**Who and why**
- Mid-size hotels are short of night staff to carry meals, amenities and parcels to rooms.
- We lease through hotel-equipment dealers, whose technicians do all service on site.

**Product**
- An indoor delivery robot with two locked cabinets. It drives to the room, rides the lift alone and charges itself.

**Carrying**
- Lower cabinet: 10 kg, a box 270 wide, 260 deep, 200 mm high. Upper: 5 kg, 270 x 260 x 140 mm.
- Doors open and shut themselves, each way within 4 s. Nothing outside to pry at.

**Driving**
- 1.2 m/s; ramps of 10 degrees; thresholds of 10 mm; lift gaps of 30 mm.
- Stays put on the ramp without power.
- 12 hours on a charge, at 90 W on average.
- Notices low luggage and stair edges ahead.

**Size**
- Turns round on the spot within a 620 mm circle.
- At most 1,150 mm high and 75 kg empty.

**Rough use**
- A guest leans on the top with 250 N, or pulls a door, locked or open, with 100 N.
- Drinks get spilt on the top.

**Must fit**
- Our 24 V dock: two contacts on the centre line of the back, 124 and 156 mm above the floor, 6 A.
- Our advertising display, upright on the back: 21.5 inch, 292 x 496 x 17 mm, VESA 100.

**Safety and service**
- Emergency stop to ISO 13850.
- With a dead battery, staff can still push the robot away and take the goods out.
- The battery changes without removing the body covers.

**Volume and cost**
- 600 a year. Cost price at most €6,000, with tooling written off over 2,400 robots.

**Shop and suppliers**
- We assemble, wire and test, and have a small machine shop with printers. Regular suppliers cast, forge, extrude, weld, press, spin, cut, bend and machine metal, mould, form and print plastics and rubber, and build electronics.

---

## What a ramp and a guest ask

I plan for the permitted 75 kg empty, so 90 kg loaded. On 10 degrees the weight pulls back with 90 × 9.81 × sin 10° = 153 N, and rolling resistance at 3 % adds about 26 N. Climbing at 1.2 m/s thus takes 179 × 1.2 = 215 W. The guest's 100 N on a door and 250 N on the top size the hinges and the upper frame.

## Turning in 620 mm

A round base 550 mm across, with both drive wheels on its middle line, turns about its own centre. If the axle lay 150 mm behind the centre, the nose would sweep a radius of 275 + 150 = 425 mm, far outside the permitted 310.

Side by side, two 270 x 260 boxes have a diagonal of 599 mm. That leaves about 10 mm at each corner for walls, frame and covers, so the cabinets are stacked. The ridge of the top then comes out at 1,010 mm.

## Keeping the drive wheels down

Castors touch 180 mm ahead of the axle and 177 behind. At the foot of the ramp a rigidly mounted drive wheel would hang 180 × 177 / 357 × tan 10° = 15.7 mm in the air. Each wheel therefore slides upright on two hardened 16 mm shafts, with 18.1 mm of droop and 15.3 of bump. With the slider's own weight, a 7.8 N/mm spring puts 193 N on each tyre and leaves about 350 N on the castors.

At full bump the tyre carries 193 + 15.3 × 7.8 = 312 N, 57 mm outside the shafts: 18 N m. Taken over half the length of two 68 mm ball bushes, that is about 260 N each. Peak drive torque raises it to about 450 N, against 920 N rated. The axle block is milled aluminium, bored for the bushes, and a 12 mm steel cap clamps the axle's flat.

## Hub motors with spring brakes

A belt drive would need its own shaft, bearings and guard on a moving slider. A bought 165 mm hub motor needs only a clamp. The climb takes 179 / 2 × 0.0825 = 7.4 N m a wheel, against 8 rated and 15 peak. Holding takes 6.3 N m, and the built-in spring brake gives 8. Driving at 1.2 m/s is 139 rpm of 200. The tyres need a friction of 179 / 386 = 0.46.

## A slot to see luggage through

A lidar on the top would add height and look over suitcases. I put it in an open slot between z 273 and 300, where it sees about 260 degrees. The body must then stand on something inside the slot: three aluminium posts, hidden with the cables in a wedge behind the lidar. The price is a blind sector of about 100 degrees at the back. The robot backs onto its dock, so a range sensor must watch this sector and stop it. This is missed: still to be worked out are its place and opening in the rear shell, how it tells the dock from a shin, and its port, as the computer's eight sockets are taken.

Two depth cameras cover what lies above and below that plane. The lower one tilts 40 degrees down and sees the floor from 0.23 m ahead of the skirt. Two cliff sensors under the front beam watch for stairs. They look only 63 mm ahead of the nose castor, too late at 1.2 m/s, so the lower camera must find edges first.

## Doors without a visible hinge

A sprung door could open itself but not shut again, so each door has a worm gear motor. A plain outside hinge could be pried. The hinge line therefore lies inside the body, and two gooseneck arms per door swing round the edge of the side cover.

The motor turns a 10 mm stainless shaft at 36 degrees/s: 100 degrees in 2.8 s. The foam seal pushes back with 10 N at 184 mm, or 1.8 N m. This exceeds the motor's rated 1.5 for the last millimetre, but stays under the 3 N m at which its clutch slips.

A guest who pulls the open door near its edge with 100 N, 350 mm from the hinge line, makes 35 N m. The arms meet hardened pins 21 mm out, so each pin takes 35 / (2 × 0.021) = 830 N if both bear equally, and bends with 830 × 6.7 / 21.2 = 262 MPa, little for hardened steel. At a locked door's edge the same pull loads the 5 mm latch bolt with 100 × 362 / 284 = 127 N. The door's keeper pulls on it 13 mm outside the latch's case, so the bolt bends with 127 × 13 / 12.3 = 134 MPa, which steel bears.

The buckle, the small window in the belt, lies in a hollow. A 2 mm window would leave this 5 mm deep, and a finger would get behind either door's edge. The buckle is therefore milled from 6 mm acrylic, with bevelled edges, and fills the hollow to within 1.4 mm. The lower camera looks through it and is calibrated so. Its steepest rays, 62 degrees down, bend to 36 degrees in the acrylic, fall only 4 mm there and clear the edge.

## Tools for the covers, none for the frame

Spread over 2,400 robots, the tooling money must go where the guest looks. Seventeen covers and diffusers are injection-moulded, since they need bosses, sunk screw wells and matching seams that formed sheet cannot give. They get draft, walls of mostly 2.5 to 3 mm and rounded inside corners. The top is polycarbonate, 3.5 mm thick, because people lean on it; the other covers are ABS.

A cast chassis would need patterns and machining. Instead, the frame is laser-cut plate, bent 2 mm sheet and sawn aluminium bar: a 6 mm steel chassis plate, two 4 mm beams over the castors, a 4 mm upper plate, and four uprights on a 6 mm aluminium floor. The door frame is stainless, as hands pass it.

The cabinet liners are 335 mm wide inside with a 306 mm mouth. An injection mould would need a collapsing core, so they are rotomoulded in HDPE and the mouth is routed out. The shallow rim under the body is vacuum-formed. Seals, pads and the screen's gasket are die-cut foam. Arms and bearing blocks are aluminium, laser-cut and milled.

## Battery, leads and the stop

Twelve hours at 90 W is 1,080 Wh. I use 90 % of the pack, and it must serve until 80 % of its capacity is left, so it must hold 1,080 / (0.9 × 0.8) = 1,500 Wh; one of 1,200 Wh would do only while new. The pack is made to order from 84 cells of 3.6 V and 5 Ah, which hold 1,512 Wh. In eight staggered rows, eleven and ten by turns, they take 156 x 242 mm and stand 70 mm high, in a case of 170 x 260 x 90 mm. It weighs about 7 kg. It lies across the two beams between the wheels. Castors, motors, bearings, lidar, computers, displays and switches are bought too.

One trunk of leads rises inside the wedge, passes rubber grommets and is tied to a rear upright. The hub leads run from the sliders to the driver with slack for the travel. The stop button has two channels: one makes the driver brake and then drops the contactor after 1.2 s, the other cuts the doors' supply.

Behind the front hatch, one pull frees both wheel brakes and another draws both door bolts, all by cable. A suction cup, which is to hang there on a cord, then draws either door open: the motor's clutch slips at 3 N m, or 9 N at the cup.

## Building up and getting back in

The chassis is built from the bottom: glides, driver and power board, beams with castors and ballast, wheel sliders, battery, springs, upper plate. Then follow floor and uprights, shelves, liners, display and door frame. A jig holds each door on its seal while its shaft goes in. Most covers come last, then the lidar and the hatch.

For service the hatch comes off with two screws. With the front strap and the plug off, the battery slides out forwards, lifted slightly over the nose castor's bolt heads. The lidar also leaves through the hatch.

## Check against the brief

- **Boxes:** met; mouths are 306 x 232 and 306 x 166 mm, 300 deep inside.
- **10 and 5 kg:** to be tested on the shelves.
- **Doors within 4 s:** 2.8 s at rated speed. Shutting against the seal is to be tested.
- **Nothing to pry at:** open; no hinge or handle shows, and the buckle fills its hollow, but the 2.5 mm gap round each door admits a screwdriver and needs a lip behind it.
- **1.2 m/s:** met, 139 of 200 rpm.
- **10 degree ramp:** at 75 kg empty the climb takes 7.4 of the rated 8 N m, on a guessed rolling resistance, so it is to be tested. At its foot each tyre's load falls to 193 − 15.7 × 7.8 = 71 N. With half the castors' load on the slope, a loaded start needs a friction of (370 × tan 10° + 26) / 142 = 0.64, so softer springs with more preload must be worked out and tested.
- **10 mm threshold:** to be tested. The skirt clears 20 mm and the glides 14, but a 75 mm castor wheel needs a push of 0.93 times its load. With half the castors' load in front, the tyres need a friction of 0.93 × 497 / 2 / 386 = 0.6; if they slip, larger castor wheels must go in.
- **30 mm gap:** to be tested; a castor wheel sinks 3 mm, but turned along the gap its 25 mm tread drops in, so the robot must not turn there.
- **Holding without power:** brake torque met, 8 against 6.3 N m at 75 kg empty; grip at the ramp's foot is to be tested.
- **12 hours at 90 W:** the pack suffices by calculation until it has aged to 80 %: 1,512 × 0.9 × 0.8 = 1,089 Wh, against 1,080. The draw, 63 + 53 / 2 = 90 W, is estimated without margin and must be measured.
- **Luggage and stairs:** to be tested.
- **Lift and self-charging:** to be tested, with the hotel's lifts and the missing range sensor.
- **Turning circle:** met, about 555 mm over the shoulder pods.
- **Height and mass:** height met, 1,010 mm. Mass to be weighed: the parts add up to 72.5 kg, with 5 kg of ballast, and about 1 kg of leads makes 73.5, but all that is still missing must fit into the last 1.5 kg.
- **250 N on the top:** to be tested. If the clips bore it alone, the rear two would bend with 250 × 0.65 / 2 × 28 / 9.3 = 245 MPa, above their steel's 235, so they must become 3 mm thick. The ridge lies between the castors, so a downward load there does not tip the robot.
- **100 N on a door:** to be tested. Pins and bolt hold by calculation, but each door has one bolt, at a corner, so the far corner may open by an estimated 3 mm. A forward pull at the upper door's top makes 90 N m. Without ballast only 67.5 × 9.81 × 0.18 = 119 N m about the nose castor would oppose it, and the drive springs would help the empty robot to nod and come near tipping. Five 15 mm steel plates under the rear beam, 5 kg in all and 0.42 m behind that castor's tread, raise this to 140 N m; the robot then nods by an estimated 4 degrees and stays up. Pulled sideways, the open door makes the same 90 N m, against only 72.5 × 9.81 × 0.135 = 96 N m about the side castors. Four nylon glides under the chassis edge therefore meet the floor at 8 degrees of lean, just before the skirt would. With the centre of mass about 0.3 m up, the weight then holds with 711 × (0.24 − 0.04) = 142 N m about their edge.
- **Spilt drinks:** to be tested, once the four open microphone holes below the screen have waterproof membranes.
- **Dock and display:** met; contacts at 124 and 156 mm, a 10 A fuse for the 6 A, VESA 100 holes.
- **ISO 13850:** to be tested, and its performance level, at least c, to be worked out: wheels and doors hang on one channel each.
- **Dead battery:** two pulls free brakes and bolts, but the goods come out only once a suction cup is added behind the hatch. Staff need a key for its two screws.
- **Battery change:** met, through the hatch, with 3 mm to spare on each side of the pack. Posts, fan and castor bolts leave its case no room to grow, so the cells are laid out to fit it.
- **€6,000:** not costed; quotes must settle it before release. The untooled frame, bought hub motors, rotomoulded liners and formed rim serve it.

One more trade-off: if power fails at speed, the spring brakes close at once, and the empty robot may nod by an estimated 6 degrees. This is to be tested. A stored charge must let the driver slow the wheels first. This is missed: the charge, yet to be sized, has to feed the driver and hold both brakes open with 20 W for 1.2 / 1.5 = 0.8 s, and must not be drained by the other units.

The model that follows has neither this charge, nor the range sensor for the blind sector, nor the suction cup with its cord yet. It also lacks the lips behind the door gaps, the 3 mm clips, the softer drive springs and the microphones' membranes. All of these hold up release.

design.py (build123d, millimetres) builds the pieces and their assembly, and ends with product, the parts list, where each made piece names the folder of its shop programs. Its other words: bodies: what moves as one, the first standing still; joins: how the copies of a body hold; joints: a tree, each at 0 in the pose drawn; stops: copies that meet at the end of a range; rolls: how it runs on the floor; springs: their two ends; cables: drawn only; order: each copy with the way it comes from, and how far; show: about six seconds of the product at work; along: threaded on before the wire is fixed; carries: the load of its use; yearly: how many are made in a year; spec: the ratings, loads, sizes and flows of such a product; drives: what moves each axis; tools: tool points with their payload. Part 1 of 4:

FILE: design.py
"""Hotel delivery robot: a round base on two sprung hub wheels and five castors, two locked cabinets behind motor-driven doors."""

import functools
import math

from build123d import *


# ---- Base covers
WALL, TRIM_GAP = 3, 0.3  # TRIM_GAP: between a formed shell's trimmed edge and its neighbour
COVE, COVE_TURN = 2, 40  # the radius in a cover's inside corners, where its wall turns by more than so many degrees
BASE_R, BASE_LEAN, SKIRT_TUCK = 275, 0.2, 0.1  # the cone above the crease draws in by a fifth of its rise; the skirt tucks in toward its edge
SKIRT_Z, CREASE_Z, SHOULDER_Z, DECK_Z, COLLAR_Z = 20, 227, 268, 273, 299.5
WEDGE_NOSE, WEDGE_END, SLOT_END_R = (30, -180), (257, 13), 10  # the walls of the lidar slot, and its rounded ends
HATCH_W, HATCH_Z, HATCH_TOP, HATCH_R, HATCH_GAP = 220, 92, 269, 12, 0.6
HATCH_SCREW_X, HATCH_SCREW_Z = 98, 258
VENT_X, VENT_L, VENT_H, VENT_ZS = 83, 142, 7, (48, 62, 76)
FILTER_R, FILTER_T, FILTER_ZS, FILTER_ANGLE = BASE_R - WALL - 0.25, 3, (41, 84), 38
DECK_EDGE_R, DECK_SCREWS = 4.5, [(-150, -150), (150, -150)]
BASE_SCREW_ZS, JAMB = (135, 195), (22.5, 80)  # the jambs stand behind the hatch's sides
RIB_XS, RIB_Y = (225, 125), 40  # where the ribs round chassis and upper plate begin and end
LAP, LAP_T, LAP_LIP, LAP_ROOT, LAP_PLAY, LAP_ZS = 4, 1.3, 1.3, 30, 1.2, (30, 220)  # the lap at the side seams; its play takes up 1.2 of shrinkage in the width of either shell

# ---- Body covers
RIM_Z, RIM_R, RIM_FLOOR_R, RIM_WALL = 300, 263, 259, 2
FOOT_Z, FLARE_Z, BODY_Z = 315, 326, 330
HEM_Z = FOOT_Z + TRIM_GAP  # the body covers' lower edge
BELT_Z, BELT_H, BELT_DEEP = 642.5, 32, 7
BELT_LOW, BELT_HIGH = BELT_Z - BELT_H / 2, BELT_Z + BELT_H / 2
BODY_TOP = 1020
# z, half width, reach to the front, radius of the front corners, reach of the ellipse behind
STATIONS = [(BODY_Z, 251, 251, 251, 251), (BELT_LOW, 207, 185, 50, 255), (BELT_HIGH, 207, 185, 50, 255), (950, 223, 181, 52, 247)]
FACE_ARC, CORNER_ARC = 6, 86  # where the face's arc meets the corner's, and the corner's the side's
SEAM_X, SEAM = 156, 0.5
BACK_Y, BACK_RAMP = 177, (335, 420)  # the flat for the display
EAVE_Y, EAVE_Z, EAVE_SLOPE, EAVE_H = 62, 985, 0.33, 8
TOP_TILT, TOP_CENTRE, TOP_W, TOP_FRONT, TOP_BACK = 20.5, (0, -49, 979.5), 262, -68, 87
TOP_WALL = 3.5  # polycarbonate, and thicker than the other covers: people lean on it
SCREEN_W, SCREEN_H, BEZEL_W, BEZEL_DEEP, RECESS = 228, 111, 4.5, 2, 5.5  # screen and scanner each lie sunk within a step
LEDGE, LEDGE_T, GASKET_T, WINDOW_R = 5, 2.7, 0.8, 2.5
SCANNER_AT, SCANNER_WAY, SCANNER_W, SCANNER_H = (167, -40, 973.5), (0.25, -0.355, 1), 46, 52
MIC_Y, MIC_PITCH, MIC_D, MIC_BOARD_Z, MIC_SCREW_X = -147, 34, 2.5, 923, 70
CLIP_X, CLIP_REACH, CLIP_H, FRONT_CLIP_Z, REAR_CLIP_Z = 54, 29, 42, 876, 936  # the front screws lie behind the upper door
DOOR_X, DOOR_GAP, DOOR_PROUD, DOOR_WALL = 178, 2.5, 2, 2.5
DOOR_LOW, DOOR_HIGH, SWELL, SWELL_X = BELT_LOW - DOOR_GAP, BELT_HIGH + DOOR_GAP, 12, (12, 58)
# Right halves of the outlines seen from the front: x, z, corner radius
DOOR_FOOT = [(90, 336, 150), (DOOR_X, 346, 12)]
DOOR_HEAD = [(DOOR_X, 875, 12), (72, 897, 6), (59, 878, 8), (10, 889, 30)]
LOWER_DOOR = [*DOOR_FOOT, (DOOR_X, DOOR_LOW, 2), (SWELL_X[1], DOOR_LOW, 30), (SWELL_X[0], DOOR_LOW - SWELL, 30)]
UPPER_DOOR = [(SWELL_X[0], DOOR_HIGH + SWELL, 30), (SWELL_X[1], DOOR_HIGH, 30), (DOOR_X, DOOR_HIGH, 2), *DOOR_HEAD]
VISOR = [(9, 893.5, 30), (57, 883, 5), (69, 904.5, 0)]
BUCKLE = [(11, BELT_Z - 19, 6), (45, BELT_Z - 9, 3), (45, BELT_Z + 9, 3), (11, BELT_Z + 19, 6)]
VISOR_Y, BUCKLE_Y, BUCKLE_FLARE, BUCKLE_T, WINDOW_T = -177, -176.5, 6, 6, 2  # the buckle fills its hollow, so that no finger gets behind the edge of either door
BUCKLE_PLAY, BUCKLE_COVE, RIB_COVE = 0.6, 1, 0.5  # the buckle seats clear of the radius round the hollow's floor; the root of the diffuser's rib
BROW_SCREWS = [(-135, 895), (135, 895)]
BELT_SCREWS = [(-72, BELT_Z), (72, BELT_Z)]
SILL_SCREWS = [(-100, -195), (100, -195)]
POD_TILT = 20
# x, height of the shoulder at y = 0, y of its front and rear end, z of the bottom, y of its front and rear end
POD = [(204, 955, -114, 78, 784.8, -88, 66), (221, 950, -111, 74, 785, -82, 62), (229, 929, -105, 69, 785.5, -79, 60), (246, 911, -98, 62, 786, -73, 56),
       (260, 895, -93, 57, 787, -68, 52), (265.5, 884, -80, 53, 792, -56, 47), (268, 872, -52, 46, 808, -42, 38)]
POD_WALL, POD_SEATS = 2.5, [(-55, 872, 249), (35, 905, 249)]  # each boss lands on a cup of the shell: y, z and the cup's x
POD_LAND = [(-85, -1), (-40, 4.5), (15, 7.5), (52, -1)]  # y, and how far under its top the shoulder ends on the body: in a land of 0.7, not a feather edge
POD_MOUTH_X, POD_MOUTH_W, POD_MOUTH_Z, POD_MOUTH_H, POD_VENT_H = 244.5, 25, 791, 68, 36
POD_LENS_L, POD_LENS_W, POD_LENS_Y, POD_LENS_T = 132, 16, -20, 1.5
SPEAKER_AT, SPEAKER_PITCH = (206, -25, 828), 33
POD_LIGHT, RANGER, RANGER_AT = (110, 5, 1), (34, 16, 28), (-37, 822)
FRONT_LIGHT, FRONT_LIGHT_X, LIGHT_HOLE = (76, 8, 1.6), 120, (12, BELT_Z + 7.5, 6)
ANTENNA, ANTENNA_XS, ANTENNA_Y = (60, 12, 0.6), (-80, 0, 80), 73

# ---- Chassis
CHASSIS_T, PLATE, SHEET, CHASSIS_Z, CHASSIS_R, UPPER_Z = 6, 4, 2, 34, 267, 226
CHASSIS_BREAK = 0.3  # the chassis plate's outline is broken so far on both faces
CHASSIS_TOP, UPPER_TOP = CHASSIS_Z + CHASSIS_T, UPPER_Z + PLATE
CASTOR_X, CASTOR_Y, NOSE_Y, CASTOR_ROOM = 135, 153, -204, 68  # the nose castor touches 180 ahead of the axle, the rear ones 177 behind
CHASSIS_Y, WHEEL_ROOM, BRAKE_ROOM = 150, (182, 85), (175, 30)  # each cut-out: its inner edge and half its length
BEAM_Z, BEAM_TOP = 100, 100 + PLATE
BEAM = [(185, 75, 5), (185, 190, 10), (112, 240, 10), (60, 258, 10)]
SPACERS = [(175, 84)]
BASE_POST, COVER_POST, POST_W, POST_D, POST_PITCH = (118, 100), (100, 208), 20, 30, 16
COVER_FACE = COVER_POST[1] + POST_D / 2
WHEEL_D, WHEEL_W, TRACK, AXLE_D, AXLE_FLAT = 165, 45, 420, 16, 6.5
AXLE_Z, GUIDE_X, GUIDE_Y, GUIDE_D, GUIDE_THREAD = WHEEL_D / 2, 153, 50, 16, 20
BUSH_D, BUSH_L, BUSH_SEAT, BUSH_ROOT, BUSH_GROOVE, CIRCLIP_T, DROOP_RING_T = 26, 68, 47.2, 24.9, 1.3, 1.2, 8  # BUSH_SEAT: between its circlips
SLIDER_L, BUSH_BORE = 140, BUSH_D + 0.02  # H7
CLAMP_W, CLAMP_L, CLAMP_PITCH, CAP_T, CLAMP_GAP = 40, 50, (24, 34), 12, 0.5  # the gap lets the cap bear on the axle's flat
SLIDER_Z = AXLE_Z - AXLE_FLAT + CLAMP_GAP
SLIDER_TOP, BUSH_Z = SLIDER_Z + BUSH_SEAT, SLIDER_Z - (BUSH_L - BUSH_SEAT) / 2
SPRING_D, SPRING_WIRE, SPRING_COILS, SPRING_FREE = 28, 3.2, 9, 116
SEAT_D, SEAT_T, SEAT_H, SEAT_THREAD, BUFFER_D, BUFFER_H, BUFFER_STUD = 30, 3, 36, 12, 15, 15, 10
SPRING_Z = SLIDER_TOP + SEAT_T
SPRING_L = UPPER_Z - SEAT_T - SPRING_Z
DROOP = round(BUSH_Z - CHASSIS_TOP - DROOP_RING_T, 1)  # the foot of a 10 degree ramp asks 15.7
BUMP = round(UPPER_Z - SLIDER_TOP - 2 * SEAT_H - BUFFER_H, 1)
BATTERY, BATTERY_Y, STRAP_W, STRAP_FOOT, STRAP_X = (170, 260, 90), -5, 100, 22, 40
STRAP_SCREW = BATTERY[1] / 2 + 14  # from the battery's middle
STRAP_LIP, PAD, PAD_R, PAD_ROOM = 25, (96, 18, 3), 2, 2  # each lip holds the battery down through a pad of closed-cell EPDM foam, 40 kPa, squeezed into PAD_ROOM
STRAP_H = BATTERY[2] + PAD_ROOM
FAN_Y, FAN_PITCH, FAN_H = 185, 50, 25
CARRIER, CARRIER_Y, CARRIER_PITCH, CONTACT_D, CONTACT_L, CONTACT_ZS = (50, 20, 70), 240, 34, 20, 25, (124, 156)
SHANK_D, SHANK_BORE, SHANK_L, SHANK_LEAD, TERMINAL_T, LOCK_WASHER_T = 10.06, 10, CARRIER[1] + 0.3, 0.3, 0.8, 1.2  # the shank stands proud, so that the terminal is clamped to brass alone
DRIVER_AT, DRIVER_PITCH = (-62, 0), (70, 142)
POWER_BOARD, POWER_BOARD_AT, BOARD_T, BOARD_EDGE, BOARD_RISE = (96, 140), (54, 0), 1.6, 5, 8
POWER_PLUGS = {"battery": (-26, -56), "trunk": (16, 56), "computer": (34, 20), "fan": (34, 38), "contactor": (-24, 56), "driver": (-34, 20), "brakes": (-34, 34)}
PLUG_H = 7
FUSE_AT, CONTACTOR_AT, GUARD_AT, SMALL_PITCH = (0, -165), (0, 125), (-62, 186), 56  # the fuse hangs under the upper plate, behind the hatch
RELEASE_AT, RELEASE_CASE, RELEASE_STROKE = (66, -163), (22, 28, 18), 15  # behind the hatch: without power the left pull frees both brakes, the right one both doors
RELEASE_Z, BRAKE_LEVER = UPPER_TOP + RELEASE_CASE[2] / 2, (27.5, 38, 34)  # a brake's cable ends so far inside its wheel, beside its axle and over it
CLIFF_AT, CLIFF, CLIFF_PITCH = (66, -243), (14, 12, 8), 22
GLIDE_AT, GLIDE_D, GLIDE_H, GLIDE_SEAT = (228, 106), 28, 20, 10  # they meet the floor at 8 degrees of lean, before the skirt, and clear a threshold by 4
BALLAST_T, BALLAST_N, BALLAST_W, BALLAST_Y, BALLAST_SCREW = 15, 5, 280, 223, (80, 238)  # behind the sweep of the rear castors
LIDAR_Y, LIDAR_Z, LIDAR_W, LIDAR_PITCH, LIDAR_FEET = -215, 250, 62, 44, 100
COMPUTER_AT, COMPUTER_PITCH, COMPUTER_XS, COMPUTER_ZS = (0, 120), (146, 80), (-45, -15, 15, 45), (10, 24)  # two rows of four sockets
HATCH_TAB_Y = -236
SLOT_POSTS, SLOT_POST_D = [(0, -140), (-160, 110), (160, 110)], 25
RISER_HOLE, TRUNK_HOLE, LEAD_HOLE = (100, 40), (182, 8), (56, BELT_Z)
RISER_GROMMET, TRUNK_GROMMET, LEAD_GROMMET = (35, 28, 40, PLATE), (25, 19, 31, SHEET), (12, 8, 16, SHEET)  # hole, bore, flange, panel
GROMMET_BARB = 0.8  # the inner lip of the large ones, which push in from one side

# ---- Body frame
FLOOR_Z, FLOOR_T, FLOOR_R = RIM_Z + RIM_WALL, 6, 246
FLOOR_TOP, FLOOR_GROMMET = FLOOR_Z + FLOOR_T, (*TRUNK_GROMMET[:3], FLOOR_T)
RIM_SCREWS = [(0, -105), (-110, 190), (110, 190)]
FRAME_X, UPRIGHT_W, UPRIGHT_D, UPRIGHT_YS = 176, 12, 20, (-92, 40)  # FRAME_X: the uprights' inner faces
UPRIGHT_X, UPRIGHT_OUT = FRAME_X + UPRIGHT_W / 2, FRAME_X + UPRIGHT_W
CABINET_W, CABINET_D, CABINET_HS, CABINET_CORNERS, PAYLOADS = 335, 300, (250, 180), (7, 37), (10, 5)
PORTAL_Y, PORTAL_ZS, PORTAL_LEGS, PORTAL_SCREW_ZS = -166, (316, 908), ((395, 585), (720, 851)), (420, 560, 770)
LINER_Y = PORTAL_Y + SHEET
LINER_FRONT = LINER_Y + 2  # on a second foam seal; screwed down near its mouth, a liner is free at its back, sides and top
LINER_BACK = LINER_FRONT + CABINET_D + 2 * WALL
SHELF_ZS, SHELF_LIP, SHELF_SCREW_Z, LINER_SCREW = (357, 675), 22, -14, (55, -135)  # tops of the shelves
MOUTH_W, MOUTH_ZS, MOUTH_R, SEAL_W, SEAL_T = 306, ((367, 599), (685, 851)), 12, 3, 3  # open-cell foam of 3 kPa, squeezed by a third: 10 N, 1.8 N m at the hinge
HEAD_Z, HEAD_X, HEAD_SCREW_YS, HEAD_SCREW_Z = 864, 205, (-25, 10), 880  # the top deck
HEAD_TOP = HEAD_Z + SHEET
UNIT_Z = HEAD_TOP + BOARD_RISE  # the head's boards stand on clinch standoffs
TIE_ZS, TIE_W, TIE_T = (470, 800), 3.6, 1.2
DISPLAY, DISPLAY_Z, PICTURE, VESA = (292, 17, 496), 676, (268, 476), 100  # 21.5 inch, VESA 100
MAST_Y, MAST_W, MAST_TOP, MAST_FOOT, MAST_SCREW, COVER_SCREW_Z = 151, 130, 946, (45, 185), (30, 886), 400
STOP_Z, BUTTON_X = 955, 92
DOOR_BOARD, DOOR_BOARD_AT = (120, 80), (-10, -55)
DOOR_PLUGS = {"trunk": (-34, 30), "computer": (-9, 30), "display": (8, 30), "buttons": (34, 30), "lower motor": (46, 12), "upper motor": (46, -12),
              "latches": (32, -30), "reeds": (13, -30), "lights": (-9, -30), "pods": (-35, -30)}
TABLET_AT, TABLET_PITCH, RADIO_AT, RADIO_PITCH = (-60, 60), (110, 70), (95, 60), 60

# ---- Doors
HINGE, HINGE_ANGLE, DOOR_SWING = (184, -136), 148, 100  # HINGE_ANGLE: the way of the motor
SHAFT_D, NECK_R, NECK_W, NECK_T, HUB_D, NECK_SCREW_XS = 10, 50, 10, 8, 22, (130, 140)
SPOKE_ANGLE, PIN_REACH, PIN_D, PIN_SEAT, PIN_L, PIN_BOSS = 135, 21, 6, 5.98, 20, 11  # the open door's spokes meet a pin in each bearing block: 100 N at its edge is 830 N on each
NECK_ZS = ((346, 616), (662, 867))  # undersides of each door's two goosenecks
BORE_DEEP, BORE_LEAD, DIMPLE_D, DIMPLE_DEEP, HUB_BORE, HUB_LEAD = 11, 0.5, 4.2, 1, SHAFT_D + 0.03, SHAFT_D + 1
RACE_D, RACE_W, RACE_FLANGE, SPACER_D, SPACER_T, END_FLOAT, LEAD_IN = 19, 5, 1, 13, 2, 0.3, 0.8
RACE_SEAT = RACE_D - 0.01  # M7
BLOCK_T, BLOCK_D, BLOCK_EAR, BLOCK_PITCH = 10, 25, 11, 12  # the ear carries the door stop's moment into the upright
BLOCK_NECK, BLOCK_TAPER, BLOCK_RELIEF = 10, 24, 7  # the outer flank starts BLOCK_NECK off the hinge line and widens to the ear over BLOCK_TAPER
PANEL_Y, PANEL_X, PANEL_TS = PORTAL_Y - 2, 158, (6, 5)  # PANEL_Y: the panels' inner faces; 100 N at the corner without hinge or latch opens it by under 3
DOOR_SCREWS = ([(140, 505), (135, 585)], [(95, 705), (60, 835)])
MOTOR_ZS, MOTOR_FEET, MOTOR_RISES = (333, 888), (63, 19), (23, 18)  # the motors' mounting faces; their standoffs' place and length
MOTOR_GROMMET, SLEEVE_L, SLEEVE_LIP = (8, 4, 11, SHEET), SHEET + 4, 0.5  # each motor floats on two grommets, and so follows its hinge shaft
MOTOR_SCREWS, SHAFT_GAP, COLLAR_GAP, COLLAR_T, SHAFT_BORE, MOTOR_FLAT, MOTOR_REACH = [(-25, -9), (-25, 9), (8, -9), (8, 9)], 3.5, 4, 8, 6.03, 2.5, 12
LATCH_ZS, KEEPER_X, LATCH_X, LATCH_PITCH, LATCH_AXIS, LATCH_STROKE = (347, 874), -100, -130, 15, 8, 8
KEEPER_H, KEEPER_T, KEEPER_SCREW_XS, KEEPER_EYE, KEEPER_LEAD = 12, 3, (-92, -82), 6.5, 0.35  # the eye lies toward the door, so that the bolt keeps the seal squeezed
KEEPER_RAMP, KEEPER_TURN = 19, 25  # its tip leans away, and pushes the bolt back when a door is shut by hand
SHUT_REEDS, OPEN_REEDS, REED_PITCH = [(-120, 622), (-120, 663)], [(147.5, 632.5), (147.5, 652.5)], 16
DOOR_MAGNETS, MAGNET_HOLE, TAIL_ANGLE = [(-115, 620), (-115, 665)], 6.1, 114  # each magnet stops 5 off its reed's middle; the bow's tail brings its own to the open reed
REED_PLACES = SHUT_REEDS + OPEN_REEDS
CAMERA, CAMERA_PITCH, CAMERA_SCREW_Y = (60, 24, 17), 40, 19
CAMERA_YS, CAMERA_ZS, CAMERA_TILTS = (-168.5, -174.2), (650, 899), (40, 0)  # the belt's camera sees the floor from 0.23 to 1.9 m before the skirt
CAMERA_FOOT_ZS, CAMERA_WINDOW_ZS = (630, 878), ((641, 667), (889.5, 915))
PANEL_ZS = ((339, DOOR_LOW + 1), (DOOR_HIGH - 1, 878))

# ---- Fasteners: pitch, clearance hole, head diameter and height
PITCH = {3: 0.5, 4: 0.7, 5: 0.8, 6: 1, 8: 1.25}
CLEAR = {2.2: 2.6, 2.9: 3.4, 3: 3.4, 3.5: 4, 4: 4.5, 5: 5.5, 6: 6.6, 8: 9}
HEADS = {"ISO7380": {3: (5.7, 1.65), 4: (7.6, 2.2), 5: (9.5, 2.75), 6: (10.5, 3.3), 8: (14, 4.4)},
         "ISO4762": {3: (5.5, 3), 4: (7, 4), 5: (8.5, 5), 6: (10, 6), 8: (13, 8)},
         "TAPPING": {2.2: (4.2, 1.8), 2.9: (5.5, 2.4), 3.5: (6.6, 2.9)}}
SUNK_D, SUNK_H = 9, 2.5  # the head of an M4 countersunk screw
PILOT, CLINCH_D, CLINCH_NUT_D = {2.2: 1.7, 2.9: 2.3, 3.5: 2.8}, 4.2, 5.4
LOCK_NUTS = {3: (5.5, 2.4, 4), 8: (13, 6.8, 9.2)}  # across flats, hexagon's height, whole height
DRAFT, PIN_DRAFT = 1, 0.6
SIDES = (1, -1)
UP, DOWN, FRONT, BACK = (0, 0, 1), (0, 0, -1), (0, -1, 0), (0, 1, 0)
ON_FLOOR = (Align.CENTER, Align.CENTER, Align.MIN)
HANGING = (Align.CENTER, Align.CENTER, Align.MAX)


# ---- Shapes that many pieces share

def facing(at, way, x_dir=None):
    """A place whose z axis points along way."""
    return Plane(at, z_dir=way).location if x_dir is None else Plane(at, x_dir, way).location


def across(y):
    """The plane at y, seen from the front: its coordinates are x and z."""
    return Plane.XZ.offset(-y)


def bearing_of(angle, radius):
    """The point of the plan that lies so many degrees round from the front."""
    return radius * math.sin(math.radians(angle)), -radius * math.cos(math.radians(angle))


def both_sides(half):
    return [*half, *[(-p[0], *p[1:]) for p in half[::-1]]]


def pair(points):
    return [(s * p[0], *p[1:]) for p in points for s in SIDES]


def quad(points):
    return [(s * x, t * y) for x, y in points for t in (-1, 1) for s in SIDES]


def grid(at, pitch):
    return [(at[0] + x, at[1] + y) for x, y in quad([(pitch[0] / 2, pitch[1] / 2)])]


def outline(points, grow=0):
    """A face with the corners (u, v, radius), grown all round if asked."""
    corners = [Vector(p[0], p[1]) for p in points]
    with BuildSketch() as sketch:
        Polygon(*corners, align=None)
        for corner, p in zip(corners, points):
            if len(p) > 2 and p[2]:
                fillet(sketch.vertices().sort_by_distance(corner)[0], p[2])
        if grow:
            offset(amount=grow, kind=Kind.INTERSECTION)
    return sketch.face()


def rounded(width, height, radius, at=(0, 0)):
    return outline([(at[0] + s * width / 2, at[1] + t * height / 2, radius) for s, t in ((1, -1), (1, 1), (-1, 1), (-1, -1))])


def prism(face, plane, length):
    return Solid.extrude(plane * face, plane.z_dir * length)


def block(x0, x1, y0, y1, z0, z1):
    return Solid.make_box(abs(x1 - x0), abs(y1 - y0), abs(z1 - z0), Plane((min(x0, x1), min(y0, y1), min(z0, z1))))


def rod(at, way, d, length):
    return Solid.make_cylinder(d / 2, length, Plane(at, z_dir=way))


def drafted(at, way, d, length, draft=DRAFT):
    """A round core or boss that is d across at its tip and widens along way."""
    return Solid.make_cone(d / 2, d / 2 + length * math.tan(math.radians(draft)), length, Plane(at, z_dir=way))


def boss(at, way, screw, length):
    return drafted(at, way, 2 * screw + 0.3, length) - drafted(at, way, PILOT[screw] + 0.1, length, -PIN_DRAFT)


def well(at, way, length, inside=0):
    """The cup that sinks an M4 screw's head down to the frame; inside: so far within its outer face."""
    return drafted(Vector(at) + Vector(way) * inside, way, 12.5 - 2 * inside, length)


def rib(points, y, length, thick=1.3, draft=DRAFT):
    """A closed rib that ends at y and thickens toward the front."""
    lean = length * math.tan(math.radians(draft))
    wall = [Solid.make_loft([(across(y) * outline(points, a)).outer_wire(), (across(y - length) * outline(points, b)).outer_wire()], True) for a, b in ((0, lean), (-thick, -thick - lean))]
    return wall[0] - wall[1]


def turned(points, arc=360):
    return Solid.revolve(Plane.XZ * outline(points), arc, Axis.Z)


def tapped(at, way, d, depth):
    """A blind thread: its major diameter, the tap drill's run-out of three pitches, and the drill's point."""
    core, end = (d - PITCH[d]) / 2, depth + 3 * PITCH[d]
    return turned([(0, 0), (d / 2, 0), (d / 2, depth), (core, depth), (core, end), (0, end + 0.6 * core)]).moved(facing(at, way))


def flange(at, out, up, width, leg, t=SHEET):
    """A leg bent up from the edge of a sheet, with an inner radius of one thickness. at: the middle of that edge, on the face that lies outside the bend."""
    plane = Plane(at, out, Vector(out).cross(Vector(up)))
    with BuildSketch() as section:
        with Locations((0, 2 * t)):
            Circle(2 * t)
            Circle(t, mode=Mode.SUBTRACT)
        Rectangle(2 * t, 2 * t, align=Align.MIN, mode=Mode.INTERSECT)
        with Locations((t, 2 * t)):
            Rectangle(t, leg - 2 * t, align=Align.MIN)
    return prism(section.face(), plane.offset(-width / 2), width)


def bent(line, t=SHEET):
    """The section of a strip that follows line, its middle, with bends of one thickness' radius."""
    ways = [(Vector(b) - Vector(a)).normalized() for a, b in zip(line, line[1:])]
    faces = []
    for side in SIDES:
        faces.append([])
        for k, p in enumerate(line):
            a, b = ways[max(k - 1, 0)], ways[min(k, len(ways) - 1)]
            turn = 0 if a == b else math.copysign(1, a.cross(b).Z)
            q = Vector(p) + Vector(0, 0, side * t / 2).cross((a + b) / (1 + a.dot(b)))
            faces[-1].append((q.X, q.Y, abs(turn) * (1.5 * t - side * turn * t / 2)))
    return outline(faces[0] + faces[1][::-1])


def holes(points, d):
    """Round holes in the sketch that is being drawn."""
    with Locations(*points):
        Circle(d / 2, mode=Mode.SUBTRACT)


def inside_corners(part):
    """The edges at which a moulding's wall turns inward by more than COVE_TURN."""
    normals, corners = {}, ShapeList()
    for face in part.faces():
        for edge in face.edges():
            normal = face.normal_at(edge @ 0.5)
            other = normals.setdefault(edge, normal)
            if normal.get_angle(other) > COVE_TURN and normal.cross(edge % 0.5).dot(other) > 0:
                corners.append(edge)
    return corners


def mirrored(part):
    with BuildPart() as other:
        add(part.mirror(Plane.YZ))
    return other.part


# ---- The skin

def station(z):
    z = max(z, BODY_Z)
    a, b = next(((a, b) for a, b in zip(STATIONS, STATIONS[1:]) if z <= b[0]), STATIONS[-2:])
    return [p + (q - p) * (z - a[0]) / (b[0] - a[0]) for p, q in zip(a[1:], b[1:])]


def front_point(z, inset, angle):
    """The front half of a section is three tangent arcs a side: the point whose normal lies at angle from the front."""
    half, reach, corner, _ = station(z)
    (sa, ca), (sb, cb) = [(math.sin(math.radians(t)), math.cos(math.radians(t))) for t in (FACE_ARC, CORNER_ARC)]
    u, v, both = half - corner * (sb - sa), reach - corner * (ca - cb), sa * cb - (1 - sb) * (1 - ca)
    arcs = [(0, FACE_ARC, (u * cb - v * (1 - sb)) / both), (FACE_ARC, CORNER_ARC, corner), (CORNER_ARC, 90, (v * sa - u * (1 - ca)) / both)]
    point = Vector(0, inset - reach, z)
    for start, end, radius in arcs:
        if abs(angle) > start:
            point += Vector(bearing_of(min(abs(angle), end), radius - inset)) - Vector(bearing_of(start, radius - inset))
    return Vector(math.copysign(point.X, angle), point.Y, z)


def rear_point(z, inset, angle):
    half, _, _, reach = station(z)
    return Vector((half - inset) * math.cos(math.radians(angle)), (reach - inset) * math.sin(math.radians(angle)), z)


def girth(z, inset):
    turns = (-90, -CORNER_ARC, -FACE_ARC, FACE_ARC, CORNER_ARC, 90)
    front = [Edge.make_three_point_arc(*[front_point(z, inset, t) for t in (a, (a + b) / 2, b)]) for a, b in zip(turns, turns[1:])]
    return Wire([*front, Edge.make_spline([rear_point(z, inset, 15 * k) for k in range(13)], [BACK, FRONT], parameters=list(range(13)))])


@functools.cache
def skin(inset, belt=False):
    """The body's solid, so far inside its outer face: flared foot, waist and, if asked, the belt's channel."""
    channel = [(BELT_LOW + 2.5, BELT_DEEP), (BELT_HIGH - 2.5, BELT_DEEP)] * belt
    line = [Vector(p) for p in [(FOOT_Z - 4, -14), (FLARE_Z, -6.5), (BODY_Z, 0), (BELT_LOW, 0), *channel, (BELT_HIGH, 0), (BODY_TOP, 0)]]
    normals = [Vector(UP).cross((b - a).normalized()) for a, b in zip(line, line[1:])]
    line = [p + (m + n) * (inset / (1 + m.dot(n))) for p, m, n in zip(line, normals[:1] + normals, normals + normals[-1:])]
    return Solid.make_loft([girth(p.X, p.Y) for p in line], True)


def behind_back(inset):
    """What the display's flat and the ramp under it take off the back."""
    ramp = BACK_RAMP[1] - BACK_RAMP[0]
    plans = [(BACK_RAMP[0] - 0.4 * inset, ramp), (BACK_RAMP[1] - 0.4 * inset, 0), (BODY_TOP + 10, 0)]
    return Solid.make_loft([(Pos(0, y - inset, z) * outline(both_sides([(SEAM_X, BACK_Y), (270, BACK_Y - 12), (270, 320)]))).outer_wire() for z, y in plans], True)


def eave(y):
    return EAVE_Z - EAVE_SLOPE * max(EAVE_Y - y, 0)


def under_eave(bottom=FOOT_Z):
    return prism(outline([(-290, bottom), (290, bottom), (290, EAVE_Z), (EAVE_Y, EAVE_Z), (-290, eave(-290))]), Plane.YZ.offset(-290), 580)


def doorway(grow=0):
    return prism(outline(both_sides(DOOR_FOOT + DOOR_HEAD), DOOR_GAP + grow), across(-120), 170)


def band(outer, inner, height):
    """A ring round the waist between two insets."""
    ring = [Solid.make_loft([girth(BELT_Z - h / 2, i), girth(BELT_Z + h / 2, i)], True) for i, h in ((outer, height), (inner, height + 1))]
    return ring[0] - ring[1]


def base_radius(z):
    return BASE_R - BASE_LEAN * max(z - CREASE_Z, 0)


def drum(inset, bottom=SKIRT_Z, top=COLLAR_Z):
    """The base's solid, so far inside its outer face."""
    return turned([(0, bottom), (BASE_R - inset - SKIRT_TUCK, bottom), (BASE_R - inset, CREASE_Z), (base_radius(top) - inset, top), (0, top)])


def hatch_outline(grow):
    return outline(both_sides([(HATCH_W / 2, HATCH_Z, HATCH_R), (HATCH_W / 2, HATCH_TOP, HATCH_R)]), grow)


def vent_outlines():
    with BuildSketch() as vents:
        with Locations(*pair([(VENT_X, z) for z in VENT_ZS])):
            SlotOverall(VENT_L, VENT_H)
    return vents.faces()


def base_ribs():
    """Two rows of ribs that hand a knock on to the edges of chassis and upper plate"""
    tip, root, ribs = CHASSIS_R + 0.5, BASE_R - WALL / 2, []
    for z, x in zip((CHASSIS_Z + CHASSIS_T / 2, UPPER_Z + PLATE / 2), RIB_XS):
        ring = turned([(tip, z - 0.6), (root, z - 1), (root, z + 1), (tip, z + 0.6)])
        ribs += [ring & block(s * x, s * BASE_R, t * RIB_Y, t * BASE_R, 0, RIM_Z) for s in SIDES for t in SIDES]
    return ribs


def seam_tongues():
    """The front shell's two tongues, which lie within the rear shell's lips; their roots run out into the wall"""
    outer, lean = BASE_R - LAP_LIP - LAP_PLAY, (LAP + LAP_ROOT) * math.tan(math.radians(DRAFT))
    plan = outline([(outer, -LAP_ROOT), (outer, LAP), (outer - LAP_T, LAP), (outer - LAP_T - lean, -LAP_ROOT)])
    tongue = prism(plan, Plane.XY.offset(LAP_ZS[0]), LAP_ZS[1] - LAP_ZS[0])
    return [tongue, tongue.mirror(Plane.YZ)]


def seam_rebates():
    """Their room behind the rear shell's lips"""
    return [block(s * (BASE_R - WALL - LAP_PLAY), s * (BASE_R - LAP_LIP), -SEAM, LAP + SEAM, LAP_ZS[0] - LAP_PLAY, LAP_ZS[1] + LAP_PLAY) for s in SIDES]


def base_screws():
    return pair([(COVER_POST[0], z) for z in BASE_SCREW_ZS])


def jambs(inside=0):
    """The cups that reach from the sides of the hatch's opening to the front posts."""
    deep = 40
    ends = [(COVER_FACE + inside, -2 * inside), (COVER_FACE + deep, 2 * (deep * math.tan(math.radians(DRAFT)) - inside))]
    return [Solid.make_loft([(across(-y) * rounded(JAMB[0] + g, JAMB[1] + g, 5 + g / 2, (s * COVER_POST[0], sum(BASE_SCREW_ZS) / 2))).outer_wire() for y, g in ends], True) for s in SIDES]


def make_front_base_shell():
    opening = prism(hatch_outline(0), across(-200), 100)
    with BuildPart() as shell:
        add(drum(0, top=SHOULDER_Z - TRIM_GAP))
        add(drum(WALL, top=SHOULDER_Z - TRIM_GAP), mode=Mode.SUBTRACT)
        add(base_ribs())
        split(bisect_by=across(-SEAM / 2))
        add(seam_tongues())
        add(opening, mode=Mode.SUBTRACT)
        extrude([across(-200) * f for f in vent_outlines()], 100, FRONT, mode=Mode.SUBTRACT)
        add([(cup & drum(1)) - (opening - drum(WALL)) for cup in jambs()])
        add([cup & opening for cup in jambs(2)], mode=Mode.SUBTRACT)
        add([rod((x, -COVER_FACE, z), FRONT, CLEAR[4], 3) for x, z in base_screws()], mode=Mode.SUBTRACT)
    return shell.part


def base_wells(inside=0):
    return [well((x, COVER_FACE, z), BACK, 40, inside) for x, z in base_screws()]


def make_rear_base_shell():
    with BuildPart() as shell:
        add(drum(0))
        add(drum(WALL), mode=Mode.SUBTRACT)
        add(base_ribs())
        split(bisect_by=across(SEAM / 2), keep=Keep.BOTTOM)
        add(seam_rebates(), mode=Mode.SUBTRACT)
        extrude(Plane.YZ * outline([(-20, DECK_Z, 0), (WEDGE_END[1], DECK_Z, SLOT_END_R), (WEDGE_END[1], 320, 0), (-20, 320, 0)]), BASE_R, both=True, mode=Mode.SUBTRACT)
        # Fixings and the contacts' holes
        add([cup & drum(1) for cup in base_wells()])
        add(base_wells(2), mode=Mode.SUBTRACT)
        add([rod((x, COVER_FACE, z), BACK, CLEAR[4], 3) for x, z in base_screws()], mode=Mode.SUBTRACT)
        add([drafted((0, 265, z), BACK, CONTACT_D + 2, 20) for z in CONTACT_ZS], mode=Mode.SUBTRACT)
    return shell.part


def make_vent_filter():  # screens the vents from view and from fingers
    with BuildPart() as pad:
        with BuildSketch(Plane.XY.offset(FILTER_ZS[0])):
            Circle(FILTER_R)
            Circle(FILTER_R - FILTER_T, mode=Mode.SUBTRACT)
            Polygon((0, 0), *[bearing_of(s * FILTER_ANGLE, 2 * FILTER_R) for s in (-1, 1)], align=None, mode=Mode.INTERSECT)
        extrude(amount=FILTER_ZS[1] - FILTER_ZS[0])
    return pad.part


def hatch_wells(inside=0):
    return [well((x, HATCH_TAB_Y, z), FRONT, 40, inside) for x, z in pair([(HATCH_SCREW_X, HATCH_SCREW_Z)])]


def hatch_tabs(low=-6, high=3.5):
    return [block(x - 12, x + 12, -290, -200, HATCH_Z + low, HATCH_Z + high) for x in (-60, 60)]


def make_hatch():
    face = prism(hatch_outline(-HATCH_GAP), across(-200), 100)
    with BuildPart() as hatch:
        add((drum(0, top=SHOULDER_Z - HATCH_GAP) - drum(DOOR_WALL)) & face)
        for tab in hatch_tabs():  # they hook behind the shell
            add((drum(WALL + 0.2) - drum(WALL + 1.8)) & tab)
        for root in hatch_tabs(HATCH_GAP):
            add((drum(1) - drum(WALL + 1)) & root)
        add([cup & drum(1) for cup in hatch_wells()])
        add(hatch_wells(2), mode=Mode.SUBTRACT)
        add([rod((x, HATCH_TAB_Y, z), FRONT, CLEAR[4], 3) for x, z in pair([(HATCH_SCREW_X, HATCH_SCREW_Z)])], mode=Mode.SUBTRACT)
    return hatch.part


def wedge(z0, z1, grow0, grow1):
    """The part of the lidar slot that is closed, where the posts and cables rise."""
    end = Vector(WEDGE_NOSE) + (Vector(WEDGE_END) - Vector(WEDGE_NOSE)) * 1.3
    corners = both_sides([(*WEDGE_NOSE, 12), (end.X, end.Y, 0), (end.X, 300, 0)])
    return Solid.make_loft([(Pos(0, 0, z) * outline(corners, g)).outer_wire() for z, g in ((z0, grow0), (z1, grow1))], True)


def deck_lid(inset, top=DECK_Z):
    edge = base_radius(SHOULDER_Z) - inset
    return turned([(0, SHOULDER_Z), (edge, SHOULDER_Z), (edge, top - inset, DECK_EDGE_R - inset), (0, top - inset)])


def deck_wells(inside=0):
    return [well((x, y, UPPER_TOP), UP, DECK_Z - UPPER_TOP - 1 + 2 * inside, inside) for x, y in DECK_SCREWS]


def deck_cove(wall):
    """The radius at the foot of the slot's wall, as far out as the deck is flat."""
    foot = wall + block(-400, 400, -400, 400, SHOULDER_Z, DECK_Z)
    return foot.fillet(COVE, inside_corners(foot)) & rod((0, 0, DECK_Z - 1), UP, 2 * (base_radius(SHOULDER_Z) - DECK_EDGE_R - TRIM_GAP), 1 + 2 * COVE)


def make_deck():  # it parts from the shells under its rounded edge
    low, high = DECK_Z - WALL, RIM_Z - 0.5
    wall = wedge(low, high, 0, -0.6)
    with BuildPart() as deck:
        add(deck_lid(0) - deck_lid(WALL))
        add((wall - wedge(low, high, -WALL, 0.6 - WALL)) & drum(0.3))
        add(deck_cove(wall))
        add(wedge(SHOULDER_Z - 1, low, -WALL, -WALL), mode=Mode.SUBTRACT)
        add(wedge(low, high, -WALL, 0.6 - WALL), mode=Mode.SUBTRACT)
        split(bisect_by=across(WEDGE_END[1] + 3))
        add(block(-290, 290, -SEAM / 2, 30, SHOULDER_Z - 1, RIM_Z) - drum(WALL + 0.3), mode=Mode.SUBTRACT)
        add(deck_wells())
        add(deck_wells(2), mode=Mode.SUBTRACT)
        add([rod((x, y, UPPER_TOP), UP, CLEAR[4], 3) for x, y in DECK_SCREWS], mode=Mode.SUBTRACT)
        extrude(Pos(0, LIDAR_Y, SHOULDER_Z) * rounded(LIDAR_W + 2, LIDAR_W + 2, 5), 10, UP, mode=Mode.SUBTRACT)
    return deck.part


def rim_dish(inset, top=FOOT_Z):
    lip = RIM_R - inset + 0.1 * (top - FOOT_Z)
    return turned([(0, RIM_Z + inset), (RIM_FLOOR_R - 0.7 * inset, RIM_Z + inset, 7 - inset), (RIM_R - 0.4 - inset, FOOT_Z - 4 + 0.15 * inset, 6 - inset), (lip, top), (0, top)])


def rim_holes():
    uprights = pair([(UPRIGHT_X, y) for y in UPRIGHT_YS])
    return [(SLOT_POSTS, SLOT_POST_D), (uprights, 11), (RIM_SCREWS, CLEAR[4]), (pair([TRUNK_HOLE])[1:], FLOOR_GROMMET[0] + 3)]


def make_rim():
    with BuildPart() as rim:
        add(rim_dish(0))
        add(rim_dish(RIM_WALL), mode=Mode.SUBTRACT)
        with BuildSketch(Plane.XY.offset(RIM_Z)):
            for points, d in rim_holes():
                with Locations(*points):
                    Circle(d / 2)
        extrude(amount=RIM_WALL, mode=Mode.SUBTRACT)
    return rim.part


def belt_wells(inside=0):
    return [well((UPRIGHT_OUT, y, BELT_Z), (1, 0, 0), 25, inside) for y in UPRIGHT_YS]


def pod_cups(inside=0):
    return [well((x, y, z), (-1, 0, 0), 45, inside) for y, z, x in POD_SEATS]


def speaker_screws():
    return grid(SPEAKER_AT[1:], (SPEAKER_PITCH, SPEAKER_PITCH))


@functools.cache
def make_left_shell(drilled=True):
    out, mid = (1, 0, 0), skin(WALL / 2, True)
    with BuildPart() as shell:
        add(skin(0, True) & block(SEAM_X + SEAM, 300, -300, 300, HEM_Z, BODY_TOP))
        add(behind_back(0), mode=Mode.SUBTRACT)
        add(skin(WALL, True) - behind_back(WALL), mode=Mode.SUBTRACT)
        add(under_eave(), mode=Mode.INTERSECT)
        add(doorway(), mode=Mode.SUBTRACT)
        fillet(inside_corners(shell.part), COVE)
        # Fixings and the loudspeaker's port
        add([cup & mid for cup in belt_wells()])
        add([boss((HEAD_X, y, HEAD_SCREW_Z), out, 3.5, 30) & mid for y in HEAD_SCREW_YS])
        add([boss((SPEAKER_AT[0], y, z), out, 2.2, 30) & mid for y, z in speaker_screws()])
        add([cup - mid for cup in pod_cups()])
        add(belt_wells(2) + pod_cups(2), mode=Mode.SUBTRACT)
        add([rod((UPRIGHT_OUT, y, BELT_Z), out, CLEAR[4], 3) for y in UPRIGHT_YS], mode=Mode.SUBTRACT)
        add([rod((x - 3, y, z), out, CLEAR[3.5], 3) for y, z, x in POD_SEATS], mode=Mode.SUBTRACT)
        add([rod(SPEAKER_AT, out, 34, 20), rod((210, -40, 905), out, 12, 20)], mode=Mode.SUBTRACT)
        if drilled:
            add(rod((190, *LIGHT_HOLE[:2]), out, LIGHT_HOLE[2], 12), mode=Mode.SUBTRACT)
    return shell.part


def make_right_shell():
    return mirrored(make_left_shell())


def pod_body(inset):
    """The pod's solid, so far inside its outer face; it starts within the body."""
    # Its blends are narrow ruled facets
    rise, wires = math.tan(math.radians(POD_TILT)), []
    for x, high, a, b, low, c, d in POD:
        corners = [(c, low, 28), (d, low, 16), (b, high + rise * b, 10), (a, high + rise * a, 10)]
        wires.append((Plane.YZ.offset(x - inset) * outline(corners, -0.9 * inset)).outer_wire())
    return Solid.make_loft(wires, True)


def pod_mouths():
    """The tunnel's front and rear opening, each widening outward."""
    ends = [(-45, -145, POD_MOUTH_H), (35, 110, POD_VENT_H)]
    return [Solid.make_loft([(across(y) * rounded(POD_MOUTH_W + g, h + g, 7 + g / 2, (POD_MOUTH_X, POD_MOUTH_Z + h / 2))).outer_wire() for y, g in ((a, -1), (b, 2.5))], True) for a, b, h in ends]


def pod_shoulder():
    """The plane of the light on the pod's shoulder; its x runs up the slope to the back."""
    (x0, z0, *_), (x1, z1, *_), rise = POD[2], POD[3], math.tan(math.radians(POD_TILT))
    along = Vector(0, 1, rise)
    return Plane(((x0 + x1) / 2, POD_LENS_Y, (z0 + z1) / 2 + rise * POD_LENS_Y), along, Vector(x1 - x0, 0, z1 - z0).cross(along))


def pod_window():
    return Solid.make_loft([(Pos(x, 0, 0) * (pod_shoulder() * rounded(POD_LENS_L - 10 + g, POD_LENS_W - 7 + g, 3 + g / 2))).outer_wire() for x, g in ((5, 0.6), (-9, -1))], True)


def pod_room():
    """The pod's hollow, rounded where its sides turn into its cap."""
    room = pod_body(POD_WALL)
    rings = room.edges().filter_by(lambda edge: edge.bounding_box().size.X < 0.1).group_by(Axis.X, tol_digits=1)
    return room.fillet(POD_WALL / 2, rings[-3] + rings[-2])


def pod_feather():
    """What is cut off the shoulder's upper edge."""
    (x, high, *_), rise = POD[1], math.tan(math.radians(POD_TILT))
    edge = [(y, high + rise * y - drop) for y, drop in POD_LAND]
    return prism(outline([*edge, (edge[-1][0], EAVE_Z), (edge[0][0], EAVE_Z)]), Plane.YZ.offset(x - 10), 20)


@functools.cache
def make_left_pod():
    with BuildPart() as pod:
        add(pod_body(0))
        add(pod_room(), mode=Mode.SUBTRACT)
        add(skin(-0.2), mode=Mode.SUBTRACT)
        add([boss((x, y, z), (1, 0, 0), 3.5, 45) & pod_body(1) for y, z, x in POD_SEATS])
        add([*pod_mouths(), pod_window(), pod_feather()], mode=Mode.SUBTRACT)
    return pod.part


def make_right_pod():
    return mirrored(make_left_pod())


def make_pod_lens():
    with BuildPart() as lens:
        with BuildSketch():
            RectangleRounded(POD_LENS_L, POD_LENS_W, 6)
        extrude(amount=POD_LENS_T)
    return lens.part


def side_of_belt():
    return block(SEAM_X + SEAM, 300, 0, 300, BELT_LOW, BELT_HIGH) + block(DOOR_X + DOOR_GAP, 300, -300, 0, BELT_LOW, BELT_HIGH)


@functools.cache
def make_left_diffuser():
    flank = 2.5 / BELT_DEEP  # its edges are bevelled to the channel's flanks
    levels = [(BELT_LOW + 0.1, 0), (BELT_LOW + 0.1 + flank * 3.2, 3.2), (BELT_HIGH - 0.1 - flank * 3.2, 3.2), (BELT_HIGH - 0.1, 0)]
    with BuildPart() as diffuser:
        add(band(1, 5, BELT_H - 1.8))
        add(Solid.make_loft([girth(*level) for level in levels], True), mode=Mode.SUBTRACT)
        add(side_of_belt(), mode=Mode.INTERSECT)
    return diffuser.part


def make_right_diffuser():
    return mirrored(make_left_diffuser())


def belt_outline(end):
    return both_sides([(SWELL_X[0], BELT_LOW - SWELL, 30), (SWELL_X[1], BELT_LOW, 30), (end, BELT_LOW, 0), (end, BELT_HIGH, 0), (SWELL_X[1], BELT_HIGH, 30), (SWELL_X[0], BELT_HIGH + SWELL, 30)])


def waist(inset):
    return Solid.make_loft([girth(BELT_Z, inset).moved(Pos(0, 0, z)) for z in (-60, 60)], True)


def buckle_hollow(wall=0):
    """The funnel round the buckle, or its outside for a wall so thick."""
    face = -station(BELT_Z)[1]
    return Solid.make_loft([(across(y) * outline(both_sides(BUCKLE), g + 1.2 * wall)).outer_wire() for y, g in ((BUCKLE_Y + wall, BUCKLE_PLAY - wall / 2), (face, BUCKLE_FLARE))], True)

def make_front_diffuser():
    with BuildPart() as bar:
        add(waist(1) - waist(3.5))
        extrude(across(-120) * outline(belt_outline(DOOR_X + DOOR_GAP - SEAM)), 100, FRONT, mode=Mode.INTERSECT)
        add(buckle_hollow(2) & waist(2))
        add(buckle_hollow(), mode=Mode.SUBTRACT)
        fillet(inside_corners(bar.part), BUCKLE_COVE)
        add(rib([(x, BELT_Z + (z - BELT_Z) - math.copysign(1, z - BELT_Z), r) for x, z, r in belt_outline(164)], PORTAL_Y, 25) & waist(2))
        fillet(inside_corners(bar.part).filter_by(lambda edge: abs((edge % 0.5).Y) < 0.9), RIB_COVE)
        add([boss((x, PORTAL_Y, z), FRONT, 2.9, 25) & waist(2) for x, z in BELT_SCREWS])
        extrude(across(BUCKLE_Y + 3) * outline(both_sides(BUCKLE), -2.5), 4, FRONT, mode=Mode.SUBTRACT)  # the camera looks through the buckle
    return bar.part


def make_buckle():  # a flat window that passes infrared; its bevel follows the hollow's flank
    flare = BUCKLE_T * (BUCKLE_FLARE - BUCKLE_PLAY) / (station(BELT_Z)[1] + BUCKLE_Y)
    with BuildPart() as buckle:
        add(Solid.make_loft([(Pos(0, -BELT_Z, z) * outline(both_sides(BUCKLE), g)).outer_wire() for z, g in ((0, 0), (BUCKLE_T, flare))], True))
    return buckle.part


def make_visor():  # passes infrared
    with BuildPart() as visor:
        extrude(Pos(0, -CAMERA_ZS[1]) * outline(both_sides(VISOR), -0.2), WINDOW_T, UP)
    return visor.part


def visor_recess(grow, y, length):
    corners = both_sides([*VISOR, (VISOR[-1][0] + 4, VISOR[-1][1] + 7, 0)])
    return Solid.make_loft([(across(y - d) * outline(corners, grow + 0.03 * d)).outer_wire() for d in (0, length)], True)


def make_brow():
    with BuildPart() as brow:
        add((skin(0) - skin(WALL)) & block(-SEAM_X, SEAM_X, -200, -160, 870, 920))
        add(visor_recess(1.4, VISOR_Y + 2.5, 20) & skin(1))
        add([boss((x, PORTAL_Y, z), FRONT, 2.9, 20) & skin(1) for x, z in BROW_SCREWS])
        add(under_eave(), mode=Mode.INTERSECT)
        add([doorway(), visor_recess(0, VISOR_Y, 20)], mode=Mode.SUBTRACT)
        with BuildSketch(across(-170)):  # the camera's lenses reach into this window
            with Locations((0, CAMERA_ZS[1])):
                RectangleRounded(56, 8, 2)
        extrude(amount=10, mode=Mode.SUBTRACT)
    return brow.part


def sill_wells(inside=0):
    return [well((x, y, FLOOR_TOP), UP, 35, inside) for x, y in SILL_SCREWS]


def make_sill():  # it parts from the side shells across the flare
    with BuildPart() as sill:
        add(skin(0) & block(-SEAM_X, SEAM_X, -280, PORTAL_Y - SEAM, HEM_Z, 360))
        add(doorway(), mode=Mode.SUBTRACT)
        add(skin(WALL) - doorway(WALL), mode=Mode.SUBTRACT)
        fillet(inside_corners(sill.part), COVE)
        add([cup - doorway(1) for cup in sill_wells()])
        add(sill_wells(2), mode=Mode.SUBTRACT)
        add([rod((x, y, FLOOR_TOP), UP, CLEAR[4], 3) for x, y in SILL_SCREWS], mode=Mode.SUBTRACT)
    return sill.part


def door_skin(level):
    face, (low, high), mid = (LOWER_DOOR, UPPER_DOOR)[level], MOUTH_ZS[level], skin(-1)
    seat = PANEL_Y - PANEL_TS[level]
    # The lower door's rib is open at the bottom, where its skin stands far off the panel
    stiffener = rib(both_sides([(PANEL_X - 6, (FOOT_Z, low - 4)[level], 10), (PANEL_X - 6, high + 4, 10)]), seat, 40, 1.1, PIN_DRAFT) & block(-DOOR_X, DOOR_X, -270, seat, low - 6, high + 6)
    with BuildPart() as door:
        extrude(across(-120) * outline(both_sides(face)), 170, FRONT)
        add(skin(-DOOR_PROUD), mode=Mode.INTERSECT)
        add(skin(DOOR_WALL - DOOR_PROUD), mode=Mode.SUBTRACT)
        add(stiffener & mid)
        add([boss((x, seat, z), FRONT, 2.9, 50) & mid for x, z in pair(DOOR_SCREWS[level])])
    return door.part


def make_lower_door():
    return door_skin(0)


def make_upper_door():
    return door_skin(1)


def cover_screws():
    return pair([(CLIP_X, COVER_SCREW_Z), (CLIP_X, REAR_CLIP_Z)])


def cover_wells(inside=0):
    return [well((x, MAST_Y + SHEET, z), BACK, 60, inside) for x, z in cover_screws()]


def make_rear_cover():
    with BuildPart() as cover:
        add(skin(0) & block(-SEAM_X, SEAM_X, 100, 300, HEM_Z, EAVE_Z))
        add(behind_back(0), mode=Mode.SUBTRACT)
        add(skin(WALL) - behind_back(WALL), mode=Mode.SUBTRACT)
        fillet(inside_corners(cover.part), COVE)
        add([cup - behind_back(1) for cup in cover_wells()])
        add(cover_wells(2), mode=Mode.SUBTRACT)
        add([rod((x, MAST_Y, z), BACK, CLEAR[4], 5) for x, z in cover_screws()], mode=Mode.SUBTRACT)
        with BuildSketch(across(BACK_Y)):
            with Locations((0, DISPLAY_Z)):
                RectangleRounded(*PICTURE, 3)
            with Locations((0, STOP_Z)):
                Circle(22.3 / 2)
            with Locations(*pair([(BUTTON_X, STOP_Z)])):
                Circle(16.2 / 2)
        extrude(amount=WALL, mode=Mode.SUBTRACT)
    return cover.part


def plateau():
    return Plane(TOP_CENTRE, (1, 0, 0), Vector(UP).rotate(Axis.X, TOP_TILT))


def scanner_plane():
    return Plane(SCANNER_AT, (SCANNER_WAY[2], 0, -SCANNER_WAY[0]), SCANNER_WAY)


def eave_ring(inset, lift, level=None):
    """The body's outline along the eave, lifted by so much or laid on a level: eight edges, from the front's left end."""
    def on_eave(point, angle):
        p = point(eave(point(EAVE_Z, 0, angle).Y), inset, angle)
        return Vector(p.X, p.Y, level or eave(p.Y) + lift)
    reach = station(EAVE_Z)[3] - inset
    ridge, back = [math.degrees(math.asin(y / reach)) for y in (EAVE_Y, BACK_Y - inset)]
    steps = lambda point, a, b, n: [on_eave(point, a + (b - a) * k / n) for k in range(n + 1)]
    runs = [steps(front_point, FACE_ARC, CORNER_ARC, 8), steps(front_point, CORNER_ARC, 90, 3) + steps(rear_point, ridge / 2, ridge, 1), steps(rear_point, ridge, back, 4)]
    other = [[Vector(-p.X, p.Y, p.Z) for p in run[::-1]] for run in runs[::-1]]
    return Wire([Edge.make_spline(run) for run in [steps(front_point, -FACE_ARC, FACE_ARC, 6), *runs, [runs[-1][-1], other[0][0]], *other]])


@functools.cache
def top_body(inset):
    corners = both_sides([(TOP_W / 2, TOP_FRONT, 14), (TOP_W / 2, TOP_BACK, 6)])
    crown = (plateau().offset(-inset) * outline(corners, -0.15 * inset)).outer_wire()
    lift = EAVE_H - 0.9 * inset
    return Solid.make_loft([eave_ring(inset - 1.7, 0, 880), eave_ring(inset - 1.7, -2), eave_ring(inset - 1.4, lift - 1), eave_ring(inset, lift + 0.8), crown], True)


def top_windows():
    return [(plateau(), SCREEN_W, SCREEN_H), (scanner_plane(), SCANNER_W, SCANNER_H)]


def window_steps(width, height):
    """The sizes of a window's bezel, of its recess and of the opening within its ledge, each with its depth."""
    return [(width - 2 * inset, height - 2 * inset, deep) for inset, deep in ((0, BEZEL_DEEP), (BEZEL_W, RECESS), (BEZEL_W + LEDGE, 12))]


def sunk(plane, width, height, deep, rise):
    """An upright prism over a rectangle that lies so deep under a sloping face."""
    return Solid.extrude(Pos(0, 0, -deep / plane.z_dir.Z) * (plane * rounded(width, height, WINDOW_R)), (0, 0, rise / plane.z_dir.Z))


def clip_screws():
    return pair([(CLIP_X, LINER_Y + CLIP_REACH, FRONT_CLIP_Z + CLIP_H), (CLIP_X, MAST_Y - CLIP_REACH, REAR_CLIP_Z + CLIP_H)])


def make_top():
    mid = top_body(TOP_WALL / 2)
    with BuildPart() as top:
        add(top_body(0))
        add([top_body(TOP_WALL), under_eave()], mode=Mode.SUBTRACT)
        for plane, *size in top_windows():
            add([sunk(plane, width + 5, height + 5, deep + LEDGE_T, deep + 1) for width, height, deep in window_steps(*size)[:2]])
            add([sunk(plane, *step, 20) for step in window_steps(*size)], mode=Mode.SUBTRACT)
        add([boss(at, UP, 3.5, 45) & mid for at in clip_screws()])
        add([boss((x, MIC_Y, MIC_BOARD_Z), UP, 2.2, 20) & mid for x in (-MIC_SCREW_X, MIC_SCREW_X)])
        add([rod(((k - 1.5) * MIC_PITCH, MIC_Y, MIC_BOARD_Z), UP, MIC_D, 20) for k in range(4)], mode=Mode.SUBTRACT)
    return top.part


# ---- The chassis

def board_screws(size, at=(0, 0)):
    return grid(at, [v - 2 * BOARD_EDGE for v in size])


def in_line(at, pitch):
    return [(at[0] + s * pitch / 2, at[1]) for s in SIDES]


def post_screws():
    return [(x, y + s * POST_PITCH / 2) for x, y in (BASE_POST, COVER_POST) for s in SIDES]


def castor_bolts(at=(CASTOR_X, CASTOR_Y)):
    return grid(at, (CASTOR_HY, CASTOR_HX))


def strap_screws(end):
    return pair([(STRAP_X, BATTERY_Y + end * STRAP_SCREW)])


def cliff_screws():
    return pair(in_line(CLIFF_AT, CLIFF_PITCH))
